**Kick-off: travelling welding robot for beam lines**

Builders of steel-beam lines want to stop welding stiffeners and end plates by hand. They need a six-axis welding robot arm on a floor track, delivered ready to bolt down beside their conveyor. They add their own control cabinet and 500 A welder, which stand on the floor and plug in. We plan 200 a year.

**Work and motion**
- H beams up to 600 x 280 mm, lying flat, with stiffeners every 750 mm. They vary by several millimetres, so the machine must find each seam itself.
- Payload 6 kg, torch included, in every posture. Reach 2,014 mm to the wrist centre.
- Track 12 m long, with at least 9.5 m of travel at 0.9 m/s.
- The three main arm axes turn at 140°/s or faster. The torch rolls ±300° and bends ±115°.
- Arm repeatability ±0.1 mm.

**What it must fit**
- Tool face to ISO 9409-1-63-4-M6.
- A water-cooled torch with a 30 mm cable, 34 mm plugs and no bend under 90 mm radius. Nothing may snag on stiffeners.
- Wire on 300 mm spools.
- 400 V three-phase, 6 kW for the robot without the welder.
- An uneven shop floor that takes M16 anchors.

**Surroundings and safety**
- Spatter and grinding dust, two shifts. The track may not depend on daily greasing by hand.
- A torch collision or an overrun of the track must stop the machine.

**Delivery**
- No single lift over 1.2 t or longer than 7 m.

**Cost and shop**
- Build cost below 38,000 euros, without cabinet and welder.
- We are a welding and machining shop and buy our castings. Our longest milling set-up is 2 m, and 200 sets a year won't pay for hard moulds.

---

**What a stretched arm asks of its joints**

The hardest static case is the arm stretched level with 6 kg at the torch. I allow 28 kg for the upper arm, 28 kg for the elbow with its drives, 17 kg for the forearm, 4 kg for the wrist and 6 kg for the wire feeder. About the shoulder that makes roughly 80 kg m, or 800 N m. About the elbow it is some 240 N m. These are estimates until the first arm is weighed.

The links follow from the reach: 175 mm from J1 to J2, 750 mm of upper arm, then 1,067 mm forward and 220 mm up to the wrist. 175 + 750 + √(1,067² + 220²) = 2,014 mm.

**The torch cable goes through the arm**

A 30 mm cable outside the forearm is simple, but ±300° of roll would wind it round the wrist, and its loop would catch on stiffeners. So it runs from a feeder behind the elbow through J4, the fork and J6. The narrowest bore is J6's 35 mm liner, which passes the 34 mm plugs.

When J5 bends, the cable takes a longer way: about 136 mm more at 130°, which is 15° past its limit, still to be tested. A fixed feeder would need that slack as a loop inside the fork. Instead the feeder rides on a slide of 140 mm stroke, and an 80 N gas spring holds it back. Feeder, table and spring tube weigh 5.9 kg, or 58 N, so the spring outweighs them even with the forearm pointing straight down; the drag of cable and hoses is to be tested.

The seam sensor's lead crosses J6 by a slip ring, so it doesn't wind up. The arm's harness climbs outside the upper arm in a spatter-proof sleeve.

**Seven drives against their loads**

| Axis | Needs | Has, rated |
|---|---|---|
| Track | 500 kg at 3 m/s²: 1,500 N | 9.55 N m x 10 / 0.0318 m x 0.9 = 2,700 N |
| J1 | inertia only, about 130 kg m² stretched | 530 N m; 1,500 peak gives 11 rad/s² |
| J2 | 800 N m | 9.55 x 121 x 0.8 = 920 N m |
| J3 | 240 N m | 410 N m |
| J4 | under 30 N m | 1.27 x 80 x 0.69 = 70 N m |
| J5 | about 29 N m at 115°, to be measured | 29 N m, 56 peak |
| J6 | 6 kg at 0.1 m: 6 N m | (0.57 - 0.04) x 50 x 0.65 = 17 N m |

J2 manages without a counterbalance, which saves a spring and its bearings. Its margin is only 120 N m, so the castings beyond the turret are aluminium. Upper arm and elbow in iron would use the margin up.

J1 to J3 have cycloidal reducers, and J4 to J6 strain wave units. Their own bearings carry the links; at J5 a ball bearing in the other fork arm helps. J4 and J6 are hollow for the cable. J5's motor is 108 mm long and can't stand in a fork arm 26 mm thick, so it lies across the forearm's hump and drives by a belt of 442.5 mm centres. For J6, shafts and bevel gears round a 35 mm bore would crowd the wrist; a frameless motor sits round the cable instead.

**A straight 12 m track from a 2 m table**

Two 6 m sections are bolted and dowelled together. One weighs about 1.0 t: two 300 x 150 x 10 beams at 65.5 kg/m make 783 kg, and feet, ties, end plates and troughs about 200 kg.

Milling the guide faces on a welded section would need a table three times ours, and contract milling would eat the cost aim. So rails and rack lie on loose pads, each milled in one 2 m set-up. On the levelled track the pads are lined up within 0.03 mm in a 3 mm bed of steel-filled epoxy, and screwed tight once it has set. A thread in each foot takes a levelling screw, which isn't in the model yet.

Rails on top of the beams would face the falling spatter and raise the carriage. They go on the inner faces, and the deck's top stands only 25 mm above the beams. Just the rack lies on top, its teeth turned inward. Six guide blocks carry the deck, shimmed to the track's gauge. Nothing is welded to the deck, and the pedestal is stress-relieved before milling, so the arm's seat stays flat.

**Stopping 500 kg**

The controller's travel ends 90 mm before the buffers, and a switch trips 5 mm past it. The brake alone needs about 115 mm from 1 m/s, so at full speed the deck does reach the buffers. The two take 500 J. The carriage brings 250 J, or near 320 J with the motor's rotor if the brake fails too. The torch sits on a breakaway mount in the same stop circuit.

**Castings, plate and a few prints**

At 200 sets, sand patterns pay and dies don't. The base is cast iron, the turret ductile iron, and gear case, upper arm, elbow, forearm and wrist are A356. Each shape is drafted and cored, with about 3 mm of stock on its milled faces. Most brackets and plates are laser-cut steel, folded where needed. Flanges, shafts and hub caps are turned. Harness clamps and the elbow cover are printed in PA12, which needs no mould.

Motors, reducers, guides, rack, chain, feeder, torch and slip ring are bought. A pump and a distributor grease the guide blocks and a felt pinion, which wipes the drive pinion and so the rack.

**Fourteen leads to a moving base**

Power, signals, welding current, gas and water come through an energy chain of 75 mm bend radius between the beams. No motor or signal cable in it is over 10 mm, so these bend at 7.5 diameters or more. The 14 mm hose that holds the welding cable bends at 5.4; its maker must confirm that, or the chain needs a larger radius. The buyer plugs into a box on the track. The wire spool rides on the carriage, which spares a conduit through the chain.

**Building and servicing it**

1. Level the track, set pads, rails and rack, then run the carriage on from the end and fit the stops.
2. Build turret, upper arm, elbow and forearm as units. J6's shaft, rotor and reducer go into the wrist as one.
3. Join the forearm to J4 with screws reached along flutes in its tube.
4. Fit feeder and torch, pull in the cables, and zero each arm axis with gauge pins.

The battery board comes out with the base's connector plate. Each fork cover opens by eight screws.

**Check against the brief**

- Payload 6 kg: missed in one corner, until a measurement clears it. With J5 bent past about 115° and the arm folded back, weight and cable would ask up to about 33 N m of 29 rated. The 56 N m peak would cover it, but not for long holds. So J5's limits are ±115°, which is all the brief asks. The estimate there is about the rated 29 N m, with nothing in hand, so the torque must be measured before release. If it is over 29 N m, J5 needs a larger reducer, and with it a wider and heavier wrist, which the model doesn't have. J2's margin of 120 N m is to be tested, as the cables and hoses on the arm aren't weighed yet. If they use it up, J2 needs a larger motor or a counterbalance.
- Reach: met, 2,014 mm.
- Track: met, 12 m. Travel is 12,000 - 2 x (80 + 35 + 90) - 960 = 10,630 mm. Speed is 1 m/s at 3,000 rpm.
- Main axes: met, 160°/s. The slowest, J3, could do 3,500 / 126 rpm = 167°/s.
- Roll and bend: met, ±360° and ±115°.
- Repeatability: to be tested.
- Tool face, 34 mm plugs and 300 mm spools: met, with four M6 on a 63 mm circle, a 35 mm bore and a 330 mm spool case.
- Cable bend of 90 mm: to be tested. It relies on a sheath ordered to lock at that radius.
- Snagging: to be tested. The torch cable runs inside, but harness and hoses still loop at the elbow.
- Beams of 600 x 280 mm: access to every seam to be tested.
- Seam finding: a laser and camera on the torch mount; accuracy to be tested.
- Supply: 400 V met for the track and J1 to J3. J4 to J6 have 230 V motors, which the buyer's cabinet must feed; that is still to be agreed. The 6 kW is to be tested, as the motors add up to 7.85 kW and mustn't all work at full load together.
- Collision and overrun stops: provided, to be tested.
- Spatter, dust and two shifts: to be tested, and the life of reducers, guides and belts to be worked out. Greasing of the track: met, automatic, by seven outlets for six blocks and the felt pinion.
- Lifts: met, about 1.0 t and 6 m.
- Floor: anchors met, four 20 mm holes for M16 in each foot. For the unevenness, levelling screws and grout under the feet must still be added.
- Ready to bolt down: not shown. The pads are bedded on the levelled track, so we must settle whether that is done here or on the buyer's floor.
- Build cost: not costed; the 38,000 euros must be checked before release. Loose pads, sand castings, laser-cut plate and the missing counterbalance serve it.

Other points stay open. J2's margin is slim, and the flat slip ring has to be ordered to size. A hard start can lift the feeder off its stop for a moment: with the forearm pointing down, above (80 - 58) / 5.9 = 3.7 m/s². Starts must be limited to less, or the spring made stronger.

design.py (build123d, millimetres) builds the pieces and their assembly, and ends with product, the parts list, where each made piece names the folder of its shop programs. Part 1 of 6:

FILE: design.py
"""Six-axis hollow-wrist arc welding robot, 6 kg and 2,014 mm, on a 12 m floor track.

The track runs along x. J1 stands at x = y = 0, the arm points toward -x, and the work lies on the +y side.
"""
import math
from bisect import bisect
from collections import namedtuple
from contextlib import contextmanager
from functools import cache
from itertools import accumulate

from build123d import *


def ring(circle, count, start=0, about=(0, 0)):
    """Evenly spaced spots on a bolt circle."""
    return [polar(circle / 2, start + 360 * k / count, about) for k in range(count)]


def polar(radius, angle, about=(0, 0)):
    return about[0] + radius * math.cos(math.radians(angle)), about[1] + radius * math.sin(math.radians(angle))


def grid(us, vs):
    return [(u, v) for u in us for v in vs]


def moved(spots, by):
    return [(u + by[0], v + by[1]) for u, v in spots]


def both(size, about=0):
    return about - size, about + size


# ---------------------------------------------------------------- sizes: standards
CENTRE = [(0, 0)]
PITCH = {3: 0.5, 4: 0.7, 5: 0.8, 6: 1, 8: 1.25, 10: 1.5, 12: 1.75, 16: 2, 20: 2.5}
CLEAR = {3: 3.4, 4: 4.5, 5: 5.5, 6: 6.6, 8: 9, 10: 11, 12: 13.5, 16: 18}
HEAD = {3: (5.5, 2.5), 4: (7, 3), 5: (8.5, 4), 6: (10, 5), 8: (13, 6), 10: (16, 8), 12: (18, 10), 16: (24, 14)}  # ISO 4762: head, key
PLAY = 0.04  # on the diameter of a pilot; it comes off the spigot
N7, K5 = 0.02, 0.01  # off the bore for a ball bearing's outer ring, and on the shaft for its inner
H7 = 0.02  # on the bore for an outer ring that slides in, and whose load stands still
GASKET_T, GASKET_SET = 1, 0.8  # rubber sheet, free and squeezed
FACE_CORD, FACE_GROOVE_W, FACE_GROOVE_H = 2, 2.6, 1.6  # an O-ring in a flat face
LEAD_IN = 0.5
DIAMOND_GRIP, DIAMOND_PLAY, DIAMOND_LAND = 0.02, 0.03, 0.2  # a diamond pin: on its shank (r6), off its head (e7), and the width of the head's two lands as a part of its diameter
DIAMOND_PINS = {"4x12": (4, 12, 8), "6x16": (6, 16, 7), "10x28": (10, 28, 15), "12x28": (12, 28, 16)}  # diameter, length, and the round shank's length
ZERO_D, ZERO_DEPTH = 4, 7  # each arm axis is zeroed by gauge pins in two reamed holes, one in each link, which lie in line at zero
STOCK = 3  # on cast faces that are machined
DRAFT = math.tan(math.radians(1.5))
# A strip with one bend. Lengths, and the spots of holes, are measured from its outer corner.
Folded = namedtuple("Folded", "foot leg t width foot_holes leg_holes", defaults=[(), ()])

# ---------------------------------------------------------------- sizes: axes
BASE_Z = 750  # the arm's mounting face over the floor
SHOULDER_X, SHOULDER_Z = -175, 435
UPPER_ARM, ELBOW_RISE, FOREARM, HAND = 750, 220, 1067, 145
TRAVEL, RUN_OUT, SWITCH_PAST = 10630, 90, 5  # past the controller's travel: to the buffers, and to where the overtravel switch trips
ARM_AT = Vector(0, 0, BASE_Z)
J2_AT = ARM_AT + (SHOULDER_X, 0, SHOULDER_Z)
J3_AT = J2_AT + (0, 0, UPPER_ARM)
J5_AT = J3_AT + (-FOREARM, 0, ELBOW_RISE)
FLANGE_AT = J5_AT + (-HAND, 0, 0)

# ---------------------------------------------------------------- sizes: bought drives
Motor = namedtuple("Motor", "frame pilot pilot_h circle bolt flange shaft shaft_l key length cap torque grams name")
MOTOR_130 = Motor(130, 110, 5, 145, 8, 14, 22, 55, 6, 215, 88, 9.55, 9800, "AC servo motor 130 frame 400 V 2 kW to 3500 rpm, with shaft seal, 24 V brake and 17-bit absolute encoder")
MOTOR_110 = Motor(110, 95, 5, 130, 8, 12, 19, 38, 6, 205, 82, 6.0, 6600, "AC servo motor 110 frame 400 V 1.5 kW to 3500 rpm, with shaft seal, 24 V brake and 17-bit absolute encoder")
MOTOR_400W = Motor(60, 50, 3, 70, 5, 7, 14, 25, 5, 130, 44, 1.27, 1700, "AC servo motor 60 frame 230 V 400 W to 5000 rpm, with 24 V brake and 17-bit absolute encoder")
MOTOR_200W = Motor(60, 50, 3, 70, 5, 7, 14, 25, 5, 108, 44, 0.64, 1250, "AC servo motor 60 frame 230 V 200 W to 5000 rpm, with 24 V brake and 17-bit absolute encoder")
# A reducer lies along z, output up; z = 0 is the back of its flange.
Reducer = namedtuple("Reducer", "flange_d flange_t pilot back nose nose_h out_d out_h bore circle bolt count out_circle out_bolt out_count ratio grams name")
J1_REDUCER = Reducer(250, 22, 199, 25, 199, 36, 176, 45, 72, 233, 10, 12, 142, 12, 9, 36.75, 19500, "hollow cycloidal reducer, size 120C, 2900 N m tilt, with centre gear")
J2_REDUCER = Reducer(189, 22, 160, 22, 158, 40, 130, 48, 40, 174, 8, 12, 100, 12, 9, 121, 11700, "cycloidal reducer, size 100N, 121:1, with input gear")
J3_REDUCER = Reducer(159, 20, 133, 20, 132, 35, 110, 42, 36, 146, 6, 12, 84, 10, 9, 126, 6300, "cycloidal reducer, size 42N, 126:1, with input gear")
J4_REDUCER = Reducer(170, 12, 136, 18, 142, 24, 130, 30, 62, 154, 5, 12, 117, 6, 8, 50, 5100, "hollow strain wave reducer, size 40, 50:1, with crossed roller bearing for 850 N m")
J5_REDUCER = Reducer(80, 8, 60, 3, 62, 19, 48, 25, 16, 71, 4, 8, 24, 5, 6, 80, 560, "high-torque strain wave reducer, size 17, 80:1, with crossed roller bearing and input pilot bearing")
J6_REDUCER = Reducer(93, 27, 75, 3, 75, 31, 68, 34, 50, 84, 4, 8, 59, 4, 8, 50, 1200, "large-bore strain wave reducer, size 25, 93 outside, 41 bore, 50:1, with crossed roller bearing, greased for life behind two input bearings with non-contact seals")
Bearing = namedtuple("Bearing", "bore outside width grams name")
BEARING_6814 = Bearing(70, 90, 10, 134, "ball bearing 6814 2RS")
BEARING_6811 = Bearing(55, 72, 9, 83, "ball bearing 6811 2RS")
BEARING_6810 = Bearing(50, 65, 7, 52, "ball bearing 6810 2RS")
BEARING_6809 = Bearing(45, 58, 7, 40, "ball bearing 6809 2RS")
BEARING_6802 = Bearing(15, 24, 5, 8, "ball bearing 6802 2RS")
OUTPUT_RINGS, PLUG_D, PLUG_T = {J1_REDUCER: 101, J2_REDUCER: 60, J3_REDUCER: 60}, 52, 7  # what closes a cycloidal reducer's grease room on its output side
BELT_PITCH, BELT_WIDTH, PULLEY_WIDTH = 5, 9, 12  # HTD 5M

# ---------------------------------------------------------------- sizes: track (y from its centre line)
TRACK_Y, TRACK_END, SECTION = -30, 890, 6000
TRACK_MID = TRACK_END - SECTION
SECTIONS = both(SECTION / 2, TRACK_MID)[::-1]
GAUGE, BEAM_W, BEAM_H, BEAM_WALL, BEAM_R = 900, 150, 300, 10, 20
FOOT_L, FOOT_W, FOOT_T, ANCHOR_Y = 210, 310, 20, 120
BEAM_TOP, BEAM_IN = FOOT_T + BEAM_H, (GAUGE - BEAM_W) / 2
STATIONS = (-2880, -1350, 0, 1350, 2880)  # feet and ties, from a section's middle
TIE_W, TIE_H, TIE_WALL, TIE_R = 100, 80, 5, 10
END_T, EAR_W, EAR_H, INNER_EAR_H = 12, 60, 125, 190
SPLICE_SPOTS, SPLICE_PINS = [(107, 35), (107, 90), (-107, 105), (-107, 165)], [(107, 62.5), (-107, 135)]
RAIL_Z, RAIL_W, RAIL_H, RAIL_PITCH = 275, 28, 26, 80  # size 30 profile rail
LONG_RAIL, SHORT_RAIL = 4400, 3040  # two and one a side, so that a rail bridges the splice and no two joints face each other
# Rail and rack lie against shoulders on pads. No machine takes a whole section, so the pads are milled as loose bars; on the welded and levelled track
# a straightedge and a gauge bridge hold them in line, within 0.03, in a bed of epoxy that takes up the beam's bow, and they are screwed tight once it has set
SEAT_L, SEAT_GAP, BED_T = 2000, 2, 3  # a pad is one set-up of the machine's table long
RAIL_SEAT_W, RAIL_SEAT_T, RAIL_SHOULDER, RAIL_SEAT_SPOTS = 50, 15, 5, grid(range(-840, 841, 240), [0])
RAIL_FOOT = BEAM_IN - BED_T - RAIL_SEAT_T
BLOCK_L, BLOCK_W, BLOCK_H, BLOCK_SPOTS = 98, 60, 45, grid(both(20), both(20))
RACK_L, RACK_W, RACK_H, RACK_PITCH, RACK_SCREW_PITCH, RACK_SCREW_Y = 2000, 30, 30, 10, 125, 20
RACK_SEAT_W, RACK_SEAT_T, RACK_SHOULDER, RACK_SEAT_SPOTS = 40, 12, 6, grid(range(-875, 876, 250), [4])
UNDER_HEAD = 5  # what is left of a pad under its screws' sunk heads
RACK_Z, RACK_MODULE, PINION_TEETH = BEAM_TOP + BED_T + RACK_SEAT_T, RACK_PITCH / math.pi, 20
STOP_L, STOP_H, STOP_T, STOP_PINS = 80, 90, 40, (15, 65)
BUFFER_D, BUFFER_OUT, BUFFER_STROKE = 25, 35, 25  # M25 x 1.5
TROUGH_Y, TROUGH_L, TROUGH_W, TROUGH_H, TROUGH_T = -180, 2000, 176, 70, 2  # the chain passes 10 inside the guide brackets' screws
GLIDE_Y, GLIDE_W, GLIDE_SCREWS_X, SHORT_GLIDE_END, TROUGH_WINDOW = 75, 18, (-960, -320, 320, 580, 960), 690, (760, 110, 152)
CHAIN_W, CHAIN_H, CHAIN_IN_W, CHAIN_IN_H, CHAIN_LINK, CHAIN_R = 166, 35, 150, 25, 46, 75  # R is 7.5 diameters of the thickest cable, and the bend stays 33 under the deck
CHAIN_LOOP_X, CHAIN_END_X, CHAIN_END_L = 660, 475, 100  # the bend stays in the trough from buffer to buffer
# The chain's leads: diameter and lane. Separators part hoses, signals and motor power.
LANES = {"gas": (8, -70), "weld": (14, -57.5), "water": (7, -46),
         "24 V": (9, -33.5), "control": (9, -23.5), "track encoder": (6, -15), "arm encoders": (9, -6.5), "wrist encoders": (9, 3.5),
         "wrist brakes": (7, 16), "wrist motors": (10, 25.5), "J1": (10, 36.5), "J2": (10, 47.5), "J3": (10, 58.5), "track motor": (10, 69.5)}
SEPARATORS, SEPARATOR_T = (-40.5, 10.5), 2.5
SUPPLY_X, SUPPLY_Z, SUPPLY_L, SUPPLY_W, SUPPLY_H, SUPPLY_ANGLES = TRACK_MID - 550, 60, 560, 120, 200, both(230)  # the box where cabinet and welder plug in
CHAIN_Z = FOOT_T + TIE_H + TROUGH_T
ANGLE_W, ANGLE_FOOT, ANGLE_H, ANGLE_T = 50, 50, 40, 4
ANGLES_X = (725, 125, -475)
# The flag's foot reaches under the guide blocks, and its leg stands before the overtravel switch, well away from the rail's steel.
FLAG = Folded(125, 50, ANGLE_T, 160)  # it covers the switch's face from where that trips until the buffers have bottomed
FLAG_Y, FLAG_TOP = BEAM_IN - FLAG.foot, RAIL_Z - RAIL_SEAT_W / 2 - 2  # the rail's pads go in over the leg
SWITCH_GAP, SWITCH_L = 5, 48
PEG_D, PEG_L, PEG_X, PEG_Z = 35, 70, 1010, 265  # for lifting slings, from a section's middle

# ---------------------------------------------------------------- sizes: carriage (y from the track's centre line)
DECK_X0, DECK_X1, DECK_T, DECK_EDGE, DECK_TAB, DECK_NOTCH = -340, 620, 25, 355, 369, 312
DECK_Z, DECK_SKIM, SKIM_W = BEAM_TOP + DECK_T, 1, 36  # nothing is welded to the deck; two strips under it are milled for the brackets
BLOCKS_X, TAB_HALF, NOTCH_W = (-270, 140, 550), 60, 45
BRACKET_L, BRACKET_T, BRACKET_H, BRACKET_SCREW_X, SHIM_T = 100, 30, 80, 38, 1  # each block is shimmed to the track's gauge
BRACKET_Y = RAIL_FOOT - BLOCK_H - SHIM_T - BRACKET_T / 2
AHEAD = TRACK_END - STOP_L - BUFFER_OUT - RUN_OUT - DECK_X1  # travel left toward the near end
POST, POST_WALL, POST_R, TOP_PLATE, TOP_T, PEDESTAL_SKIM = 250, 10, 15, 374, 23, 2  # the welded pedestal is milled on its top and its gussets' feet
PEDESTAL_HOLE, HOSES = 120, {"weld": (14, 0.3, -7.9), "gas": (8, -8.2, -0.6), "water": (7, 8.3, -0.8), "wire": (10, 0, -20)}  # diameter and spot about J1
CONDUIT_R, CONDUIT_LEAD, CONDUIT_PORT, CONDUIT_PORT_D = 150, 60, (15, 390), 24  # the wire conduit's least bend, and its way into the pedestal's far side
GUSSET_T, GUSSET_FOOT, GUSSET_HEAD, GUSSET_H = 20, 117, 45, BASE_Z - TOP_T - DECK_Z
GUSSET_ANGLES, GUSSET_ROOT, GUSSET_SCREWS, GUSSET_PIN = range(45, 360, 90), (POST / 2 - POST_R) * math.sqrt(2) + POST_R, (35, 95), 65  # screws and dowels
POST_H = GUSSET_H - 1  # the tube's sawn end stands clear of the deck
POST_Z = BASE_Z - TOP_T - POST_H / 2
DRIVE_X, DRIVE_Y = 360, BEAM_IN + RACK_MODULE * (1 - PINION_TEETH / 2)
DRIVE_HALF, DRIVE_BACK, DRIVE_T, SPACER_T, DRIVE_SPOTS = 90, -120, 20, 25, grid(both(77), (-100, -14))
FELT_Y, PINION_ROOM = -RACK_MODULE * PINION_TEETH, (45, -102)  # a felt pinion greases the drive's pinion, and that the rack
GEARBOX_Z, GEARBOX_L, GEARBOX_RATIO = DECK_Z + SPACER_T + DRIVE_T, 120, 10
GEARBOX_PILOT, GEARBOX_CIRCLE, GEARBOX_SHAFT, GEARBOX_SHAFT_L = 110, 130, 25, 53
HANGER_DROP, HANGER_SPOTS, HANGER_SCREWS = 84, grid(both(15), [0]), grid(both(15), [32])
HANGER = Folded(45, 100, 6, 56, [(CLEAR[6], HANGER_SCREWS)], [(CLEAR[6], moved(HANGER_SPOTS, (0, HANGER_DROP)))])
CHAIN_HANGER, SWITCH_HANGER = (CHAIN_END_X + CHAIN_END_L / 2, -86), (20, FLAG_Y - SWITCH_GAP - SWITCH_L)
BOX_AT, BOX_L, BOX_W, BOX_H, BOX_WALL, BOX_SPOTS = (94, -295), 300, 120, 266, 2, grid((-125, 70), (-35, 35))
BOX_ENTRY, LID_T, LID_SKIRT, LID_SPOTS, TOWER_X = (-74, 8, 56, 70), 4, 18, grid(both(141), both(51)), -39
CLEANER_AT, CLEANER_SPOTS = (535, -205), grid(both(58), both(38))
PUMP_AT, PUMP_SPOTS = (580, -35), grid([0], both(105))
MANIFOLD_AT, MANIFOLD_SPOTS, MANIFOLD_OUTLETS = (590, 160), grid([0], both(32)), grid(both(9), (-15, -5, 5, 15))[:7]
GREASE_HOLE, MOTOR_HOLE, DECK_HOLE_D, DECK_EARTH = (510, 160), (495, 245), 32, (300, -345)
# The spool's case stands beside the pedestal's far gusset with its lid turned away from it, so that the spool slides off its hub into free air over the rack.
SPOOL_AT, SPOOL_TURN, SPOOL_D, SPOOL_W, SPOOL_Z = (120, 330), 45, 330, 120, 195  # for a 300 mm spool
SPOOL_OUTLET, SPOOL_FOOT_X = (-75, CONDUIT_PORT[1] - DECK_Z), -100
SPOOL_SPOTS = grid(both(30, SPOOL_FOOT_X), both(72))

# ---------------------------------------------------------------- sizes: base and J1 (from the mounting face)
BASE_ROWS = [(z, -r, r, -r, r, n, 0) for z, r, n in [(-STOCK, 192, 8), (18, 191, 8), (34, 183, 3.8), (58, 177, 2.3), (90, 175, 2), (153, 173, 2)]]
BASE_BOLTS, BASE_PINS, BASE_FOOT = grid(both(160), both(160)), grid([-170], both(132)), 26
LOBE = [(0, -STOCK), (45, -STOCK), (44, 20), (32, 43), (0, 43)]
DATUM_R, DATUM_W, DATUM_H = 178, 32, 48  # the blocks that the base is set against, in the middle of its three free sides
BASE_WELL, BASE_UNDER, BASE_FLOOR = 161, 27, 41
BASE_REAR, REAR_HALF, REAR_H, REAR_WALL = 295, 140, 132, 9
PORT_W, PORT_H, PORT_Z = 226, 80, 66  # the opening behind the connector plate
PLATE_T, PLATE_SPOTS, PLATE_EARTH = 4, grid((-123, 50.5, 123), both(49)), (-24.5, 0)
SOCKETS, SOCKET_CUT_OUT, SOCKET_SPOTS, OVER_LEVERS = (88, 13, -62), (35, 65), grid(both(16), both(41.5)), 57  # heavy-duty connectors, size 10B
BOARD_Y, BOARD_IN, BOARD_L, BOARD_W, BOARD_T, BOARD_SPOTS, STANDOFF_H = -110, 62, 84, 72, 1.6, grid(both(37), both(31)), 10
BOARD_SCREWS = grid(both(20), [14])
BOARD_BRACKET = Folded(22, 106, 2, BOARD_W, [(CLEAR[4], BOARD_SCREWS)])  # the battery board stands edgewise behind the connector plate, and comes out with it
BOARD_CELLS, HOLDER_PEGS = grid([-26], (24, 5)), [(2.75, 6), (49.25, -6)]  # AA holders, by their plus pins
BOARD_PLUGS = grid(range(-26, 25, 10), [-25])  # one for each encoder
J1_STOP_X, J1_STOP_Z, PAD_D, PAD_H, PAD_STUD, PAD_STUD_L = 197, 153, 40, 22, 20, 24
J1_CARRIER_Z = 46
J1_CASE_Z = J1_CARRIER_Z + J1_REDUCER.out_h
TURRET_Z, GEAR_CASE_R, GEAR_CASE_RIM, GEAR_CASE_RIM_Z, GEAR_ROOF = 156, 128, 154, 136, 134
TURRET_CIRCLE, TURRET_PIN_ANGLES = 284, (90, 240)  # a round pin and a diamond pin
TURRET_SCREWS, TURRET_PINS = ([polar(TURRET_CIRCLE / 2, a) for a in angles] for angles in (range(45, 316, 30), TURRET_PIN_ANGLES))
J1_MODULE, J1_PINION_TEETH, J1_WHEEL_TEETH, J1_GEAR_Z, J1_GEAR_W = 2, 22, 68, 118, 14
J1_MOTOR_X = J1_MODULE * (J1_PINION_TEETH + J1_WHEEL_TEETH) / 2
PINION_HUB, PINION_HUB_L = 36, 12
# J1's grease goes from a nipple on the base up through the carrier, and from the gear case's roof to a valve on the turret.
J1_INLET_R, J1_INLET_ANGLE, J1_OUTLET, BASE_NIPPLE, TURRET_VALVE, VALVE_Y = 43, 80, (-55, 30), (180, 108), (30, 225), 161
BULKHEAD_M, BULKHEAD_HEAD, BULKHEAD_L, TUBE_GRIP = 12, 9, 24, 12  # nipple and valve sit in bulkhead unions, whose collets grip and seal the tubes
CABLE_TUBE, CABLE_TUBE_BORE, CABLE_TUBE_TOP, BUSH_BORE, SEAL_D, SEAL_W = 60, 55, 172, 51, 72, 8
CABLE_TUBE_GRIP = 0.06  # the tube's press fit in the base holds it up and closes the grease room
SEAL_Z = TURRET_Z - SEAL_W - 0.5  # the seal's own shoulder, 3.5 over the bearing

# ---------------------------------------------------------------- sizes: turret and J2
SHOULDER = (SHOULDER_X, SHOULDER_Z)
TURRET_HEAD, TURRET_WALL, TURRET_FLANGE = 114, 8, 26
TURRET_ROWS = [(TURRET_Z - STOCK, -173, 173, -173, 173, 2, 0), (200, -187, 166, -168, 168, 2, 0), (255, -230, 138, -152, 152, 2.2, 0),
               (315, -266, 72, -120, 132, (2.8, 2.3), 0), (370, -283, 4, -86, 122, (4, 2.8), 0), (425, -289, -56, -60, 118, (5.5, 3.3), 0),
               (SHOULDER_Z + TURRET_HEAD, -289, -61, -52, 117, (6, 3.5), 0)]
SEAT_Y, JOINT_GAP, SHOULDER_BOSS = 127, 3, 109  # SEAT_Y: where the J2 and J3 reducers sit
J2_MOTOR_Y, J3_MOTOR_Y, J2_GREASE, J3_GREASE = 80, 82, [(74, 0)], [(0, -62.5)]
MOUTH_R, MOUTH_TAIL, MOUTH_TAIL_R = 88, (-118, 335), 48  # the oval opening round the J2 motor
WELL_HALF, WELL_R, COLLAR_Z = 61, 20, 292  # the J1 motor's pocket
TURRET_PORT, TURRET_PORT_D, CONDUIT_TOP, CONDUIT_HOLE = (-25, 268), 56, 386, 16
SLING_PADS, SLING_PAD_W, SLING_PAD_Y = grid(both(44), [230]), 30, -168  # for the transport bracket
HEAD_RIB_X, HEAD_RIB_W, HEAD_RIB_Y, HEAD_RIB_TOP, HEAD_RIB_HOLES = -160, 24, (-10, 95), 560, (45, 80)  # a rib on the head, tapped for the user's hose clips; it runs on to the parting
PAD_RADIUS, PAD_ANGLE, PAD_Y, STOP_POSTS = 164, 28, 156, (-88.5, -34)  # J2's pads on the arm, and the turret's posts

# ---------------------------------------------------------------- sizes: upper arm (from J2)
ARM_MID, ARM_WALL, ARM_IN, ARM_OUT = 200, 8, SEAT_Y + JOINT_GAP, 237
ARM_ROWS = [(z, -w, w, y0, y1, 5, ARM_MID) for z, w, y0, y1 in [(0, 88, 168, 220), (70, 96, 160, 234), (150, 87, 166, 245), (290, 71, 176, 250), (470, 65, 178, 250), (610, 69, 171, 245), (690, 78, 162, 233), (750, 72, 168, 218)]]
ARM_ROOM = [(z, -w, w, y0, y1, 5, ARM_MID) for z, w, y0, y1 in [(122, 90, 164, 242), (150, 87, 166, 245), (290, 71, 176, 250), (470, 65, 178, 250), (610, 69, 171, 245), (650, 73, 167, 240)]]
J2_HUB, J3_HUB, HUB_WEB, HUB_RECESS = 112, 95, 22, 126
ARM_WINDOWS = [(215, 34), (585, 22)]  # three-cornered core holes: height, radius
RIB_CROSS, RIB_ANGLE, RIB_ENDS, RIB_W, RIB_Y, RIB_LEAN = 157, 60, (-58, 82), 10, 160, 4  # two ribs cross under the lower window, and run out beside it
CLAMPS_Z, CLAMP_Y, CLAMP_SPOTS = (300, 560), 253, grid(both(29), [0])
BUNDLE_D, SLEEVE_D = 35, 36  # the harness in its clamps, and in its sleeve between them
J3_PAD_RADIUS, J3_PAD_ANGLE, J3_POST_ANGLE = 118, 41, 127  # J3's pads on the arm, and the elbow's post
CAP_D, CAP_T, CAP_SPOTS = 152, 5, ring(139, 4, 45)

# ---------------------------------------------------------------- sizes: elbow and J4 (from J3)
ELBOW_FRONT, ELBOW_REAR, ELBOW_TOP, ELBOW_WALL, ELBOW_BARREL, ELBOW_WELL = -230, 5, 309, 7, 92, 79
ELBOW_ROWS = [(x, z0, z1, -w, w, n, 0) for x, z0, z1, w, n in [(ELBOW_FRONT - STOCK, 135, 305, 85, 2), (-190, 122, 305, 84, 2.1), (-140, 78, 305, 83, 2.5), (-90, 26, 305, 82, 2.9), (-45, 0, 305, 80, 3.2), (ELBOW_REAR + STOCK, -2, 305, 78, 3.5)]]
J4_AXIS, J4_BELT_CENTRES, J4_TEETH = (0, ELBOW_RISE), 76, (30, 48)
J4_MOTOR_Z, J4_PULLEY_X = ELBOW_RISE - J4_BELT_CENTRES, 18
WINDOW_L, WINDOW_W, MOTOR_PLATE_T, MOTOR_PLATE_SPOTS = 68, 64, 5, grid(both(41), both(12))
ELBOW_PORT, ELBOW_PORT_D, FEEDER_PADS_X, FEEDER_PAD_Y = (-150, 165), 46, (-60, -180), 28
ELBOW_PAD_Y, ANCHOR_OUT, ANCHOR_SCREWS, ELBOW_CLAMP_X = 90, 78, grid(both(20), [30]), -60  # the harness is anchored where it reaches the elbow, and clamped again on its side
ELBOW_BOSS, ELBOW_BOSS_D, ELBOW_BOSS_Y = (-153, 236), 26, -96  # tapped for a lifting eye
HARNESS_BRACKET = Folded(42, ANCHOR_OUT + 12, 5, 76, [(CLEAR[6], ANCHOR_SCREWS)])
RETAINER_D, RETAINER_BORE, RETAINER_FLAT, RETAINER_T, RETAINER_SPOTS = 102, 67, 41, 2, ring(90, 4, 45)  # over the outer ring of J4's input bearing
COVER_W, COVER_Z0, COVER_Z1, COVER_DEPTH, COVER_WALL, COVER_SPOTS = 136, 102, 290, 42, 3, grid(both(58), (150, 240))
LINER_D, LINER_BORE, LINER_L = 46, 43, 310  # its far end runs in the elbow cover
TUBE_AT = ELBOW_FRONT - J4_REDUCER.out_h
FORK_REAR = 612
TUBE_L = FOREARM - FORK_REAR + TUBE_AT
TUBE_RIM, TUBE_NECK, TUBE_CONE, TUBE_BORE, TUBE_WALL, TUBE_SPIGOT, TUBE_SPOTS = 70, 50, 125, 86, 18, 88, ring(70, 6)
TUBE_HOLE = 9.5  # wide for M8, as the spigot centres the tube and the fork is tapped in a jig
J4_PIN, TUBE_PIN = [(J4_REDUCER.out_circle / 2, 0)], (0, 35)  # diamond pins that clock the tube at both ends
SHELF_X0, SHELF_X1, SHELF_W, SHELF_T, FEEDER_X, FEEDER_SPOTS = -415, 445, 136, 12, 350, grid(both(70), both(45))
FEEDER_L, FEEDER_W, FEEDER_H = 190, 124, 150
# The feeder runs on a slide, and the torch cable draws it forward as J5 bends: by 136 at 130 degrees, which is 15 past J5's limit, with no bend under three diameters.
FEEDER_STROKE, SLIDE_TABLE, SLIDE_END, SLIDE_H, SLIDE_SPOTS = 140, 160, 10, 22, grid(both(130), both(14))
SLIDE_X = FEEDER_X - FEEDER_STROKE / 2
# A damped gas spring beside the slide pushes the feeder back with more than its weight, so the torch cable stays taut however the forearm tilts.
SPRING_FORCE, SPRING_ROD, SPRING_TUBE, SPRING_STROKE, SPRING_FREE = 80, 6, 19, 150, 365  # free: from ball to ball
SPRING_FITTED = SPRING_FREE - (SPRING_STROKE - FEEDER_STROKE) / 2  # the slide's stops meet before the spring's own
BALL_OUT, BALL_SOCKET, BALL_SHANK, BALL_STUD, BALL_STUD_L = 13, 16, 18, 8, 14  # the spring's angle joints
SPRING_AT, SPRING_DROP, SPRING_SCREWS = 80, 36, grid(both(10), [30])  # its rear stud behind the feeder's middle, and both studs under the shelf
SPRING_BRACKET = Folded(42, SPRING_DROP + 14, 5, 40, leg_holes=[(CLEAR[BALL_STUD], [(0, SPRING_DROP)])])
HOSE_CLAMP_AT, HOSE_CLAMP_D = (55, -112), 25  # on the feeder's side
COUPLER_AT, COUPLER_SPOTS = (84, 51), grid(both(15), [0])  # where the leads of J5, J6 and the seam sensor unplug, ahead of the feeder's stroke

# ---------------------------------------------------------------- sizes: forearm, J5 and J6 (from J5)
BELT_CENTRES, BELT_SLOPE, J5_TEETH = 442.5, 8, 24
FORK_TIP, FORK_HUMP, FORK_GAP, FORK_SIDE, FORK_RIM, FORK_FLOOR, FORK_SEAT, SLOT_END = 46, 58, 50, 76, 5, 59, 62, 245
FORK_ROWS = [(x, z0, z1, -w, w, n, 0) for x, z0, z1, w, n in [(215, -12, 66, 62, 4), (270, -30, 80, 66, 4.5), (350, -34, 96, 68, 5), (440, -46, 112, 70, 5), (490, -64, 106, 70, 4), (535, -70, 84, 72, 3.2), (558, -65, 67, 67, 2.4), (578, -53, 53, 53, 2), (FORK_REAR + STOCK, -51, 51, 51, 2)]]
FORK_COLLAR = [(x, z0, z1, -w, w, n, 0) for x, z0, z1, w, n in [(505, -62, 92, 64, 3.6), (515, -75, 102, 74, 3.6), (530, -77, 99, 75, 3.4), (542, -75, 90, 74, 3.1), (552, -62, 66, 62, 2.6)]]
FORK_PAD, FORK_PAD_Y = (50, 52), 72  # a cast pad on the back of the fork's drive arm
FORK_ROOM = [(x, z0, z1, -w, w, n, 0) for x, z0, z1, w, n in [(SLOT_END + 8, -21, 82, 50, 6), (350, -26, 98, 50, 7), (440, -38, 110, 50, 8), (480, -50, 100, 50, 7), (530, -61, 80, 50, 4), (560, -48, 48, 46, 2.4), (590, -27, 27, 27, 2)]]
FORK_SCREWS_X, FORK_COVER_H, FORK_COVER_WALL, PASSAGE = (62, 160, 265, 372), 21, 4, 52
PLUG_WAY, BELL_X, BELL_R, BELL_MOUTH, BELL_WALL = 36, 288, 72, 70, 8  # the torch cable leaves the forearm by a bell mouth, on which it bends to R90
J5_MOTOR_Y, J5_PULLEY_Y, J5_ZERO, HAND_WINDOW_L = 66, 80, (-38, 0), 96
WRIST_SIDE, WRIST_GAP, WRIST_BACK, WRIST_FRONT, CHEEK_R = 48, 30, 28, 99, 40  # back and front: lengths along the tool axis
WRIST_ROWS = [(x, -h, h, -w, w, n, 0) for x, h, w, n in [(-WRIST_FRONT - STOCK, 47, 47, 2), (-80, 47, 47, 2), (-42, 46, 50, 3), (-4, 41, 52, 6), (CHEEK_R, CHEEK_R, 52, 7)]]
TRUNNION_SPIGOT, TRUNNION_BORE, TRUNNION_SPOTS, J5_BEARING_Y, CLAMP_PLATE_T = 34, 26, ring(41, 4, 45), 55, 2
J6_BEARING_S, BRAKE_SCREW_S, BRAKE_S, ENCODER_S, STATOR_S, COLLAR_S = 34, 32, 42, 60, 68, 94  # each part ends where the next begins
BRAKE_D, STATOR_D, ROTOR_D, BRAKE_SPOTS = 70, 75, 54, [*grid([14], both(29)), *grid([0], both(32))]
J6_SHAFT_D, J6_COLLAR, J6_SHAFT_BORE, DRIVE_PIN_S = 47, 50, 40, 56.5
J6_INPUT_BORE, J6_CAM, J6_HUB_L = 41, 45, 10  # the reducer's hollow input: behind its cam, a hub with a socket for the motor's shaft
J6_SOCKET, J6_GRIP = 45, 0.05  # that socket is H7, and the shaft's press fit in it carries the torque of motor and brake
J6_LINER, J6_LINER_BORE, TORCH_CABLE = 38, 35, 30  # the torch cable's plugs are 34 across; the liner's rear end runs in the wrist housing
LEAD_ANGLES = range(55, 156, 25)  # where the leads of J5, J6 and the seam sensor lie in J4, which leaves 35 under them; and in the forearm's entry
BESIDE_TORCH, ENTRY_WAYS = ([polar(across / 4, angle) for angle in LEAD_ANGLES] for across in (TORCH_CABLE + LINER_BORE, PLUG_WAY + PASSAGE))
WRIST_SOCKETS, J6_SET_S = grid([-14], both(35)), (64, 81)  # power below, encoder above
CLIP_S, CLIP_Z, CLIP_Y, CLIP_W, CLIP_T, CLIP_D = 52, 44.5, -15, 9, 1, 10  # a clip on the wrist's top holds the sensor's lead
FLANGE_D, FLANGE_T, TOOL_PILOT, TOOL_PILOT_H, TOOL_SPOTS, TOOL_PIN = 80, 12, 40, 6, ring(63, 4, 45), [(31.5, 0)]  # ISO 9409-1-63-4-M6

# ---------------------------------------------------------------- sizes: torch and seam sensor (along the tool axis, from the flange)
ADAPTER_D, ADAPTER_T, ADAPTER_BACK, INSULATOR_D, INSULATOR_T, MOUNT_SPOTS = 112, 14, -3, 100, 5, ring(88, 4, 45)
MOUNT_PILOT, MOUNT_PILOT_H, MOUNT_PIN = 42, 3, [(0, -44)]
# The sensor's lead crosses J6 by a slip ring round the tool flange, behind the adapter.
SLIP_D, SLIP_T, SLIP_HUB, SLIP_SCREW_Z, SLIP_SPOTS = 110, 11, 96, 8, ring(88, 3, 90)
SLIP_IN, SLIP_OUT, SLIP_PLUG_D, SLIP_PLUG_L = polar(ADAPTER_D / 2, 75), polar(ADAPTER_D / 2, 150), 10, 26  # the sockets of stator and rotor
MOUNT_D, MOUNT_END, MOUNT_NOSE, MOUNT_PAD = 76, 130, 175, 40
NECK_D, NECK_BEND, NECK_ANGLE, NECK_TIP, STICK_OUT = 46, 496, 45, 122, 15
SENSOR_AT, SENSOR_L, SENSOR_W, SENSOR_H, POD_L, POD_W = (125, 160), 165, 120, 40, 72, 66
POD_X = SENSOR_L - POD_L
SENSOR_WALL, SENSOR_FLOOR, SENSOR_LID = 8, 4, 3
LID_RIB_AT, LID_RIB_L, LID_RIB_W, LID_RIB_H = (58, -44), 92, 12, 9
# The sensor scans each seam before it is welded, and the arc tracks it afterwards. Its stripe stands square to the line from camera to laser,
# and the arm sweeps it along that line. The two look past either side of the torch and meet 340 ahead, 150 over the wire's tip, which stays clear of the work meanwhile.
CAMERA_AT, CAMERA_TOE, LASER_AT = (152, -84), 20, (156, 38)
WEDGE_T, WEDGE_FOOT, WEDGE_SCREWS, SENSOR_SCREWS = 20, 10, (72, 87), (40, 70)
WEDGE_PINS, SENSOR_PINS = (76.5, 96), (31, 79)

# ---------------------------------------------------------------- sizes: the work, an H 600 x 280 with stiffeners
WORK_END, WORK_L, WORK_Y, WORK_W, WORK_H, WORK_FLANGE, WORK_WEB, WORK_PITCH = 815, 6000, 1434, 600, 280, 14, 10, 750


# ================================================================ lofted bodies
def section(x, y0, y1, z0, z1, n, mid, slope, side):
    """The outline across X at x: y0 to y1 wide at height mid, z0 to z1 high. n: 2 an ellipse, 3 full, 6 nearly square; (above, below) if they differ. Both halves lean in from mid by slope, the draft."""
    y, half, edges = (y0 + y1) / 2, (y1 - y0) / 2, []
    for high, power in zip((z1 - mid, z0 - mid), n if isinstance(n, tuple) else (n, n)):
        if abs(high) < 1e-6:
            edges.append(Edge.make_line((x, y1, mid), (x, y0, mid)))
            continue
        lean = min(slope * abs(high), 0.6 * half)
        turns = [k * math.pi / 400 for k in range(401)]
        rise = [abs(math.sin(t)) ** (2 / power) if 0 < k < 400 else 0 for k, t in enumerate(turns)]
        fine = [Vector(x, y + (half - lean * r) * math.copysign(abs(math.cos(t)) ** (2 / power), math.cos(t)), mid + high * r) for t, r in zip(turns, rise)]
        run = [0, *accumulate((b - a).length for a, b in zip(fine, fine[1:]))]
        spots = [(bisect(run, s := run[-1] * k / 12) - 1, s) for k in range(1, 12)]
        points = [fine[0], *(fine[i] + (fine[i + 1] - fine[i]) * ((s - run[i]) / (run[i + 1] - run[i])) for i, s in spots), fine[-1]]
        ways = [Vector(0, -lean, way * high).normalized() * (run[-1] / 12) for way in (1, -1)]
        edges.append(Edge.make_spline(points, ways, parameters=list(range(13)), scale=False))
    return Wire([edges[side < 0], Edge.make_line((x, y0, mid), (x, y1, mid))] if side else edges)


def rounded(s, depth, how):
    """Rows that close the end s over depth: a "dome", a barrel about "y" or "z" (which narrows at its tip, for draft), or "flat" with an edge of that radius."""
    x, y0, y1, z0, z1, n, mid = s
    y, out = (y0 + y1) / 2, []
    for f in (0.12, 0.2, 0.3, 0.4, 0.5, 0.6, 0.7, 0.8, 0.87, 0.93, 0.97, 0.99, 1):
        fy, fz = {"dome": (f, f), "y": (1, f), "z": (f, 1 - (1 - f) ** 4 * 1.3), "flat": (1, 1)}[how]
        edge = abs(depth) * (1 - f) * (how == "flat")
        out.append((x + depth * (1 - math.sqrt(1 - f * f)), y + (y0 - y) * fy + edge, y + (y1 - y) * fy - edge, mid + (z0 - mid) * fz + edge, mid + (z1 - mid) * fz - edge, n, mid))
    return out


def even(rows):
    """Rows at even steps, on curves that pass through the given ones and never overshoot them: a loft through uneven sections bulges."""
    flat = [(*r[:5], *(r[5] if isinstance(r[5], tuple) else (r[5], r[5])), r[6]) for r in rows]
    steps = [math.hypot(b[0] - a[0], max(abs(v - u) for u, v in zip(a[1:5], b[1:5]))) for a, b in zip(flat, flat[1:])]
    rates = [[(v - u) / h for u, v in zip(a, b)] for a, b, h in zip(flat, flat[1:], steps)]
    slopes = [rates[0], *([2 * p * q / (p + q) if p * q > 0 else 0 for p, q in zip(a, b)] for a, b in zip(rates, rates[1:])), rates[-1]]
    out, count = [], min(max(round(sum(steps) / 15), 20), 40)
    for i in range(count):
        s, k = i * sum(steps) / (count - 1), 0
        while k < len(steps) - 1 and s > steps[k]:
            s, k = s - steps[k], k + 1
        t, h = s / steps[k], steps[k]
        r = [(1 + 2 * t) * (1 - t) ** 2 * a + t * (1 - t) ** 2 * h * p + t * t * (3 - 2 * t) * b + t * t * (t - 1) * h * q for a, b, p, q in zip(flat[k], flat[k + 1], slopes[k], slopes[k + 1])]
        out.append((*r[:5], (r[5], r[6]), r[7]))
    return out


def laid(rows, wall, start, end, past):
    rows = [(*r[:5], r[5] if len(r) > 5 else 2.5, r[6] if len(r) > 6 else (r[3] + r[4]) / 2) for r in rows]
    if wall:
        slope = lambda k, i: (rows[min(k + 1, len(rows) - 1)][i] - rows[max(k - 1, 0)][i]) / (rows[min(k + 1, len(rows) - 1)][0] - rows[max(k - 1, 0)][0])
        rows = [(r[0], *(r[i] + wall * math.hypot(1, slope(k, i)) * (1 if i % 2 else -1) for i in range(1, 5)), *r[5:]) for k, r in enumerate(rows)]
    for way, how in ((1, start), (-1, end)):
        first, rest = (rows[0], rows[1:]) if way > 0 else (rows[-1], rows[-2::-1])
        first = (first[0] + way * (wall if how else -past * bool(wall)), *first[1:])
        rows = ((rounded(first, way * max(how[0] - wall, 1), how[1]) if how else [first]) + rest)[::way]
    return even(rows)


def body(rows, wall=0.0, start=None, end=None, side=0, past=1.0, draft=1.5, at=Plane.XY):
    """A smooth solid along X through rows (x, y0, y1, z0, z1, n, mid); n and mid may be left off; mid = z0 (a flat bottom) is for solid bodies with square or dome ends only.
    start, end: (depth, "dome", "y", "z" or "flat") closes that end inside the first or last x, round or with an edge radius, and the next row lies further in than depth; None cuts it square and leaves it open.
    With wall: the room inside, which runs past an open end. side: 1 or -1 gives only what lies above or below mid; a room then reaches 1 past it, so that a half shell is the one less the other. at: where X, Y and Z lie."""
    rows = [(*r[:6], r[6] - side * bool(wall)) for r in laid(rows, wall, start, end, past)]
    near = [(rows[max(k - 1, 0)], rows[min(k + 1, len(rows) - 1)]) for k in range(len(rows))]
    steep = [min(math.hypot(1, max(abs(b[1] - a[1]), abs(b[2] - a[2])) / (b[0] - a[0])), 4) for a, b in near]
    return Solid.make_loft([at * section(*r, math.tan(math.radians(draft)) * s, side) for r, s in zip(rows, steep)])


UPRIGHT = Plane((0, 0, 0), x_dir=(0, 0, 1), z_dir=(0, 1, 0))  # rows are z, x0, x1, y0, y1
LYING = Plane((0, 0, 0), x_dir=(1, 0, 0), z_dir=(0, -1, 0))  # rows are x, z0, z1 and the width

# ================================================================ machined features
# A side names the way that a face looks. Spots on it are (x, y), (x, z) or (y, z).
Cut = namedtuple("Cut", "kind side at d depth spots pitch", defaults=[0])


def on(side, at, spots=CENTRE):
    """A place for each spot on a face, with z pointing out of it."""
    axis, way = "XYZ".index(side[1]), int(side[0] + "1")
    out = tuple(way * (k == axis) for k in range(3))
    return [Plane((*spot[:axis], at, *spot[axis:]), x_dir=(0, 1, 0) if axis == 0 else (1, 0, 0), z_dir=out).location for spot in spots]


def faced(side, at, d, spots=CENTRE, stock=8):
    """A flat that is round, or (wide, high): all that stands over it is taken off."""
    return Cut("face", side, at, d, stock, spots)


def back_faced(side, at, d, spots=CENTRE, stock=8):
    """A round flat on the far side of a wall, cut through its bore."""
    return Cut("back", side, at, d, stock, spots)


def seat(side, at, d, depth, spots=CENTRE):
    """An H7 bore with a lead-in."""
    return Cut("seat", side, at, d, depth, spots)


def recess(side, at, d, depth, spots=CENTRE):
    return Cut("recess", side, at, d, depth, spots)


def counterbored(side, at, d, depth, spots=CENTRE):
    return Cut("counterbore", side, at, d, depth, spots)


def drilled(side, at, d, depth, spots=CENTRE):
    return Cut("drill", side, at, d, depth, spots)


def reamed(side, at, d, depth, spots=CENTRE):
    return Cut("ream", side, at, d, depth, spots)


def tapped(side, at, m, depth, spots=CENTRE, through=False, fine=0):
    pitch = fine or PITCH[m]
    return Cut("tap", side, at, m, depth + 2.5 * pitch * through, spots, pitch)


def zero_hole(side, at, spot, depth=ZERO_DEPTH):
    return reamed(side, at, ZERO_D, depth, [spot])


def pilot(cut):
    """Diameter and depth of the drill that goes first."""
    if cut.kind == "tap":
        return round(cut.d - cut.pitch + 0.01, 1), cut.depth + 2 * cut.pitch
    return (round(cut.d - 0.2, 1), cut.depth + 0.5) if cut.kind == "ream" else (cut.d, cut.depth)


def turned(profile):
    """The solid of a profile of (radius, z) about z."""
    return Solid.revolve(Face(Wire.make_polygon([(r, 0, z) for r, z in profile])), 360, Axis.Z)


def sleeve(bore, outside, z0, z1):
    return turned([(bore / 2, z0), (outside / 2, z0), (outside / 2, z1), (bore / 2, z1)])


def swept_by(cut):
    """The room that a feature takes out of its piece, at one spot."""
    if isinstance(cut.d, tuple):
        return Solid.make_box(*cut.d, cut.depth, Plane((-cut.d[0] / 2, -cut.d[1] / 2, 0)))
    r, (drill, deep) = cut.d / 2, pilot(cut)
    point = [(drill / 2, -deep), (0, -deep - 0.3 * drill)]
    shapes = {"face": [(r, 0), (r, cut.depth), (0, cut.depth)], "drill": [(r, 0), *point],
              "seat": [(r + LEAD_IN, 0), (r, -LEAD_IN), (r, -cut.depth), (0, -cut.depth)],
              "tap": [(r, 0), (r, -cut.depth), (drill / 2, -cut.depth), *point]}
    shapes["ream"] = shapes["tap"]
    return turned([(0, 0), *shapes.get(cut.kind, [(r, 0), (r, -cut.depth), (0, -cut.depth)])])


def machine(cuts):
    """Takes the features out of the part that is being built."""
    for cut in cuts:
        tool = swept_by(cut)
        add([place * tool for place in on(cut.side, cut.at, cut.spots)], mode=Mode.SUBTRACT, clean=False)


def threads(cuts):
    """The tapped holes of a bought part."""
    return [{"male": False, "d": c.d, "pitch": c.pitch, "from": p.position, "to": (p * Pos(0, 0, -c.depth)).position}
            for c in cuts if c.kind == "tap" for p in on(c.side, c.at, c.spots)]


def along_y(shape, spot=(0, 0)):
    """A shape that was built along z, laid along +y at (x, z)."""
    return on("+Y", 0, [spot])[0] * shape


def tapered(levels):
    """A ruled loft through (height, outline) pairs."""
    return Solid.make_loft([Pos(0, 0, z) * outline.faces()[0].outer_wire() for z, outline in levels], ruled=True)


def oblong(w, h, r):
    with BuildSketch() as outline:
        RectangleRounded(w, h, r)
    return outline.sketch


def pear(r0, r1, centres):
    """Two circles, at the origin and along x, with their tangents."""
    a = math.degrees(math.acos((r0 - r1) / centres))
    near, far = [polar(r0, k * a) for k in (1, -1)], [polar(r1, k * a, (centres, 0)) for k in (1, -1)]
    return Face(Wire([Edge.make_three_point_arc(near[0], (-r0, 0), near[1]), Edge.make_line(near[1], far[1]),
                      Edge.make_three_point_arc(far[1], (centres + r1, 0), far[0]), Edge.make_line(far[0], near[0])]))


def rounded_polygon(corners, radius):
    with BuildSketch() as outline:
        Polygon(*corners, align=None)
        fillet(outline.vertices(), radius)
    face = outline.sketch.faces()[0]
    return face if face.normal_at().Z > 0 else -face


def brick(x0, x1, y0, y1, z0, z1):
    return Solid.make_box(x1 - x0, y1 - y0, z1 - z0, Plane((x0, y0, z0)))


def prism(outline, z0, z1):
    return Solid.extrude(Pos(0, 0, z0) * outline.faces()[0], (0, 0, z1 - z0))


def keyed_bore(d, key, z0, z1):
    """A bore with its DIN 6885 keyway toward +x."""
    return sleeve(0, d + 0.02, z0, z1) + brick(0, d / 2 + 0.46 * key, *both(key / 2 + 0.01), z0, z1)


def key_on(d, key, z0, z1):
    return brick(0, d / 2 + 0.4 * key, *both(key / 2), z0, z1)


def gear_outline(module, teeth, backlash):
    """Involute teeth at 20 degrees, the first on x."""
    pitch_r = module * teeth / 2
    base_r, root_r, tip_r = pitch_r * math.cos(math.radians(20)), pitch_r - 1.25 * module, pitch_r + module
    involute = lambda r: math.degrees(math.tan(a := math.acos(min(base_r / r, 1))) - a)
    half = lambda r: 90 / teeth - math.degrees(backlash / 2 / pitch_r) + involute(pitch_r) - involute(r)
    radii = [root_r, *(max(base_r, root_r) + (tip_r - max(base_r, root_r)) * k / 4 for k in range(1, 5))]
    edges = []
    for k in range(teeth):
        mid = 360 * k / teeth
        rise, fall = [polar(r, mid - half(r)) for r in radii], [polar(r, mid + half(r)) for r in radii[::-1]]
        edges += [Edge.make_spline([Vector(p) for p in rise]), Edge.make_three_point_arc(rise[-1], polar(tip_r, mid), fall[0]), Edge.make_spline([Vector(p) for p in fall]),
                  Edge.make_three_point_arc(fall[-1], polar(root_r, mid + 180 / teeth), polar(root_r, mid + 360 / teeth - half(root_r)))]
    return Face(Wire(edges))


def bolts(unit, about=(0, 0)):
    """The fixing spots of a motor's or reducer's flange."""
    count = getattr(unit, "count") if isinstance(unit, Reducer) else 4
    return ring(unit.circle, count, 180 / count, about)


def output_bolts(reducer, about=(0, 0)):
    return ring(reducer.out_circle, reducer.out_count, 180 / reducer.out_count, about)


# ================================================================ the arm's castings
# Each has a skin, the room that its core leaves, and its machined features.
@cache
def base_skin():
    with BuildPart() as rear:
        length, slope = BASE_REAR + 2 - 100, 1.5 * DRAFT * REAR_H
        add(Pos(100 + length / 2, 0) * tapered([(-STOCK, oblong(length + slope, 2 * REAR_HALF + slope, 8)), (REAR_H, oblong(length, 2 * REAR_HALF, 8))]))
        fillet(rear.edges().group_by(Axis.Z)[-1], 6)
    with BuildPart() as skin:
        add(body(BASE_ROWS, draft=0, at=UPRIGHT))
        add([Pos(spot) * turned(LOBE) for spot in BASE_BOLTS])
        add([Pos(spot) * tapered([(-STOCK, oblong(DATUM_W, DATUM_W, 4)), (DATUM_H, oblong(DATUM_W - 3, DATUM_W - 3, 4))]) for spot in ring(2 * DATUM_R, 4)[1:]])
        add(rear.part)
        add(Pos(J1_STOP_X, 0) * turned([(0, 100), (22, 100), (PAD_D / 2, J1_STOP_Z + STOCK), (0, J1_STOP_Z + STOCK)]))
    return skin.part


@cache
def base_room():
    pad = J1_CARRIER_Z + 4 + STOCK
    with BuildPart() as room:
        add(brick(100, BASE_REAR - 14, *both(REAR_HALF - REAR_WALL), REAR_WALL, REAR_H - REAR_WALL))
        fillet(room.edges(), 6)
        add(sleeve(0, 2 * BASE_WELL + 22, 0, REAR_H), mode=Mode.SUBTRACT)
        add(Pos(J1_STOP_X, 0) * sleeve(0, 36, 110, REAR_H), mode=Mode.SUBTRACT)
        add(on("+X", 0, [(0, PORT_Z)])[0] * prism(oblong(PORT_W, PORT_H, 8), BASE_REAR - 20, BASE_REAR + 12))
        add(turned([(0, -8), (156, -8), (154, BASE_UNDER - 8), (146, BASE_UNDER), (100, BASE_UNDER), (96, BASE_UNDER - STOCK), (CABLE_TUBE / 2 - STOCK, BASE_UNDER - STOCK), (CABLE_TUBE / 2 - STOCK, pad), (96, pad),
                    (108, BASE_FLOOR), (BASE_WELL - 8, BASE_FLOOR), (BASE_WELL, BASE_FLOOR + 8), (BASE_WELL, 160), (0, 160)]))
        add(Pos(145, 0) * prism(oblong(70, 100, 12), -8, BASE_UNDER - 1))  # the cables' way under the floor, which the pedestal's top plate closes
        add(Pos(170, 0) * prism(oblong(110, 96, 12), REAR_WALL, BASE_UNDER - 1))
    return room.part


BASE_HOLES = [drilled("+Z", BASE_FLOOR + 1, CLEAR[6], 18, ring(276, 6, 30)), drilled("+Z", LOBE[-1][1] + 3, CLEAR[16], 50, BASE_BOLTS)]
BASE_CUTS = [
    faced("-Z", 0, (530, 430), [(45, 0)]), faced("-Z", BASE_UNDER, 176),
    seat("-Z", BASE_UNDER, CABLE_TUBE, 24), reamed("-Z", 0, 12, 14, BASE_PINS),
    drilled("-Z", BASE_UNDER, CLEAR[12], 28, output_bolts(J1_REDUCER)),
    faced("+Z", J1_CARRIER_Z + 4, 204), seat("+Z", J1_CARRIER_Z + 4, J1_REDUCER.out_d, 4), counterbored("+Z", BASE_FOOT + 20, 32, 20, BASE_BOLTS),
    faced("+Z", J1_STOP_Z, PAD_D + 2, [(J1_STOP_X, 0)]), tapped("+Z", J1_STOP_Z, PAD_STUD, PAD_STUD_L + 4, [(J1_STOP_X, 0)]), zero_hole("-Y", -174, (0, 141)),
    tapped("-Z", BASE_UNDER, 6, J1_CARRIER_Z - BASE_UNDER, [polar(J1_INLET_R, J1_INLET_ANGLE)], through=True), tapped("+Z", REAR_H, BULKHEAD_M, REAR_WALL, [BASE_NIPPLE], through=True, fine=1),
    faced("+X", BASE_REAR, (300, 150), [(0, PORT_Z)], 10), tapped("+X", BASE_REAR, 5, 9, [(y, PORT_Z + z) for y, z in PLATE_SPOTS])]


def make_base():
    with BuildPart() as base:
        add(base_skin())
        add(base_room(), mode=Mode.SUBTRACT)
        machine(BASE_HOLES + BASE_CUTS)
    return base.part


@cache
def gear_case_skin():
    bottom, rim, top = J1_CASE_Z - STOCK, GEAR_CASE_RIM_Z - STOCK, TURRET_Z + STOCK
    return turned([(0, bottom), (GEAR_CASE_R - 1.5, bottom), (GEAR_CASE_R, rim - 3), (GEAR_CASE_R + 3, rim), (GEAR_CASE_RIM, rim), (GEAR_CASE_RIM - 1, top), (0, top)])


@cache
def gear_case_room():
    return turned([(0, 80), (96, 80), (96, GEAR_ROOF - 11), (88, GEAR_ROOF - STOCK), (30, GEAR_ROOF - STOCK), (30, 165), (0, 165)])


J1_MOTOR = (J1_MOTOR_X, 0)
GEAR_CASE_PORTS = [tapped("+Z", TURRET_Z, 6, TURRET_Z - GEAR_ROOF, [J1_OUTLET], through=True)]
J1_BEARING_TOP = GEAR_ROOF + BEARING_6814.width
GEAR_CASE_CUTS = [
    faced("-Z", J1_CASE_Z, 262), seat("-Z", J1_CASE_Z, J1_REDUCER.pilot, J1_REDUCER.back + 2), faced("-Z", GEAR_ROOF, 160),
    seat("-Z", GEAR_ROOF, BEARING_6814.outside + H7, BEARING_6814.width), recess("-Z", J1_BEARING_TOP, BEARING_6814.outside - 6, 1), tapped("-Z", J1_CASE_Z, 10, 22, bolts(J1_REDUCER)),
    counterbored("-Z", GEAR_CASE_RIM_Z - STOCK, 18, STOCK, TURRET_SCREWS),
    faced("+Z", TURRET_Z, 316), seat("+Z", TURRET_Z, SEAL_D, TURRET_Z - SEAL_Z), recess("+Z", SEAL_Z, SEAL_D - 6, 3), seat("+Z", TURRET_Z, MOTOR_110.pilot, 6, [J1_MOTOR]), recess("+Z", TURRET_Z - 6, 54, 35, [J1_MOTOR]),
    tapped("+Z", TURRET_Z, 8, 15, bolts(MOTOR_110, J1_MOTOR)), drilled("+Z", TURRET_Z, CLEAR[10], 24, TURRET_SCREWS), reamed("+Z", TURRET_Z, 10, 15, TURRET_PINS)]


def make_gear_case():
    with BuildPart() as case:
        add(gear_case_skin())
        add(gear_case_room(), mode=Mode.SUBTRACT)
        machine(GEAR_CASE_CUTS + GEAR_CASE_PORTS)
    return case.part


def drafted(outline, y0, y1, spot):
    """A lug across the parting y = 0, from an outline(inset), at (x, z)."""
    return along_y(tapered([(y0, outline(-DRAFT * y0)), (0, outline(0)), (y1, outline(DRAFT * y1))]), spot)


def roof(skin, side, at):
    """More stock on a flat face that stands along the pull y, rising to a ridge at the parting, so that it draws."""
    place = on(side, at)[0]
    out = place.z_axis.direction
    face = max((f for f in skin.faces() if f.is_planar and abs((f.center() - place.position).dot(out)) < 0.01), key=lambda f: f.area)
    half = max(-face.bounding_box().min.Y, face.bounding_box().max.Y) + 1
    ridge_way = out.cross(Vector(0, 1, 0)) * 1000
    ridge = Face(Wire.make_polygon([place.position - ridge_way + corner for corner in (Vector(0, -half, 0), Vector(0, half, 0), out * half * 0.017)]))
    return Solid.extrude(face, out * 10) & Solid.extrude(ridge, ridge_way * 2)


def stop_post(spot, root):
    """What a pad of the upper arm meets."""
    return along_y(turned([(0, root), (21, root), (18, PAD_Y - 7), (15, PAD_Y - 4), (0, PAD_Y - 4)]), spot)


@cache
def turret_skin():
    collar = WELL_HALF + 9
    with BuildPart() as skin:
        add(body(TURRET_ROWS, end=(TURRET_HEAD, "z"), at=UPRIGHT))
        add(along_y(turned([(0, 30), (SHOULDER_BOSS + 2.5, 30), (SHOULDER_BOSS, SEAT_Y + STOCK), (0, SEAT_Y + STOCK)]), SHOULDER))
        add(body([(z, J1_MOTOR_X - collar, J1_MOTOR_X + collar, -collar, collar, 6, 0) for z in (190, 240, COLLAR_Z)], at=UPRIGHT))
        add([stop_post(polar(PAD_RADIUS, angle, SHOULDER), 20) for angle in STOP_POSTS])
        add([along_y(tapered([(SLING_PAD_Y, oblong(SLING_PAD_W, SLING_PAD_W, 5)), (-135, oblong(SLING_PAD_W + 3, SLING_PAD_W + 3, 6))]), spot) for spot in SLING_PADS])
        add(along_y(turned([(0, 140), (13, 140), (12, VALVE_Y + STOCK), (0, VALVE_Y + STOCK)]), TURRET_VALVE))
        add(drafted(lambda inset: oblong(28 - 2 * inset, 40 - 2 * inset, 4), -34, 4, (0, CONDUIT_TOP - 20)))  # the wire's conduit leaves here
        add(drafted(lambda inset: oblong(44 - 2 * inset, 20 - 2 * inset, 4), -13, 13, (-187, TURRET_Z + 13)))  # meets J1's stop pad
        add(drafted(lambda inset: oblong(HEAD_RIB_W - 2 * inset, 30 - 2 * inset, 4), *HEAD_RIB_Y, (HEAD_RIB_X, HEAD_RIB_TOP - 15)))
    return skin.part


def mouth():
    reach = Vector(MOUTH_TAIL) - Vector(SHOULDER)
    return Rot(0, 0, math.degrees(math.atan2(-reach.Y, reach.X))) * pear(MOUTH_R, MOUTH_TAIL_R, reach.length)


@cache
def turret_room():
    with BuildPart() as room:
        add(body(TURRET_ROWS, TURRET_WALL, end=(TURRET_HEAD, "z"), past=6, at=UPRIGHT))
        add(sleeve(2 * GEAR_CASE_R, 400, 140, TURRET_Z + TURRET_FLANGE), mode=Mode.SUBTRACT)
        add(along_y(sleeve(0, 2 * SHOULDER_BOSS - 16, J2_MOTOR_Y - STOCK, 140), SHOULDER), mode=Mode.SUBTRACT)
        add(along_y(prism(mouth(), -175, -5), SHOULDER))
        add(along_y(turned([(0, 60), (51, 60), (51, SEAT_Y - 22), (76, SEAT_Y - 22), (76, 136), (0, 136)]), SHOULDER))
        add(Pos(J1_MOTOR) * prism(oblong(2 * WELL_HALF, 2 * WELL_HALF, WELL_R), 147, COLLAR_Z + 88))
        add(along_y(sleeve(0, TURRET_PORT_D, 100, 165), TURRET_PORT))
    return room.part


def joint_seat_cuts(reducer, motor, motor_y, about, boss, grease):
    """The seats of a cycloidal reducer and its motor, all from one side. Only the grease inlet reaches the room between them."""
    floor = SEAT_Y - reducer.back - 3
    return [faced("+Y", SEAT_Y, 2 * boss + 8, [about]), seat("+Y", SEAT_Y, reducer.pilot, SEAT_Y - floor, [about]),
            recess("+Y", floor, motor.pilot, floor - motor_y + STOCK, [about]), back_faced("+Y", motor_y, motor.circle + 23, [about], 6),
            tapped("+Y", SEAT_Y, reducer.bolt, 2 * reducer.bolt + 5, bolts(reducer, about)),
            tapped("-Y", motor_y, motor.bolt, 15, bolts(motor, about)), tapped("-Y", motor_y, 6, floor - motor_y, moved(grease, about), through=True)]


ZERO_Y = both(14, SEAT_Y + 1)  # either side of the gap of J2 and of J3
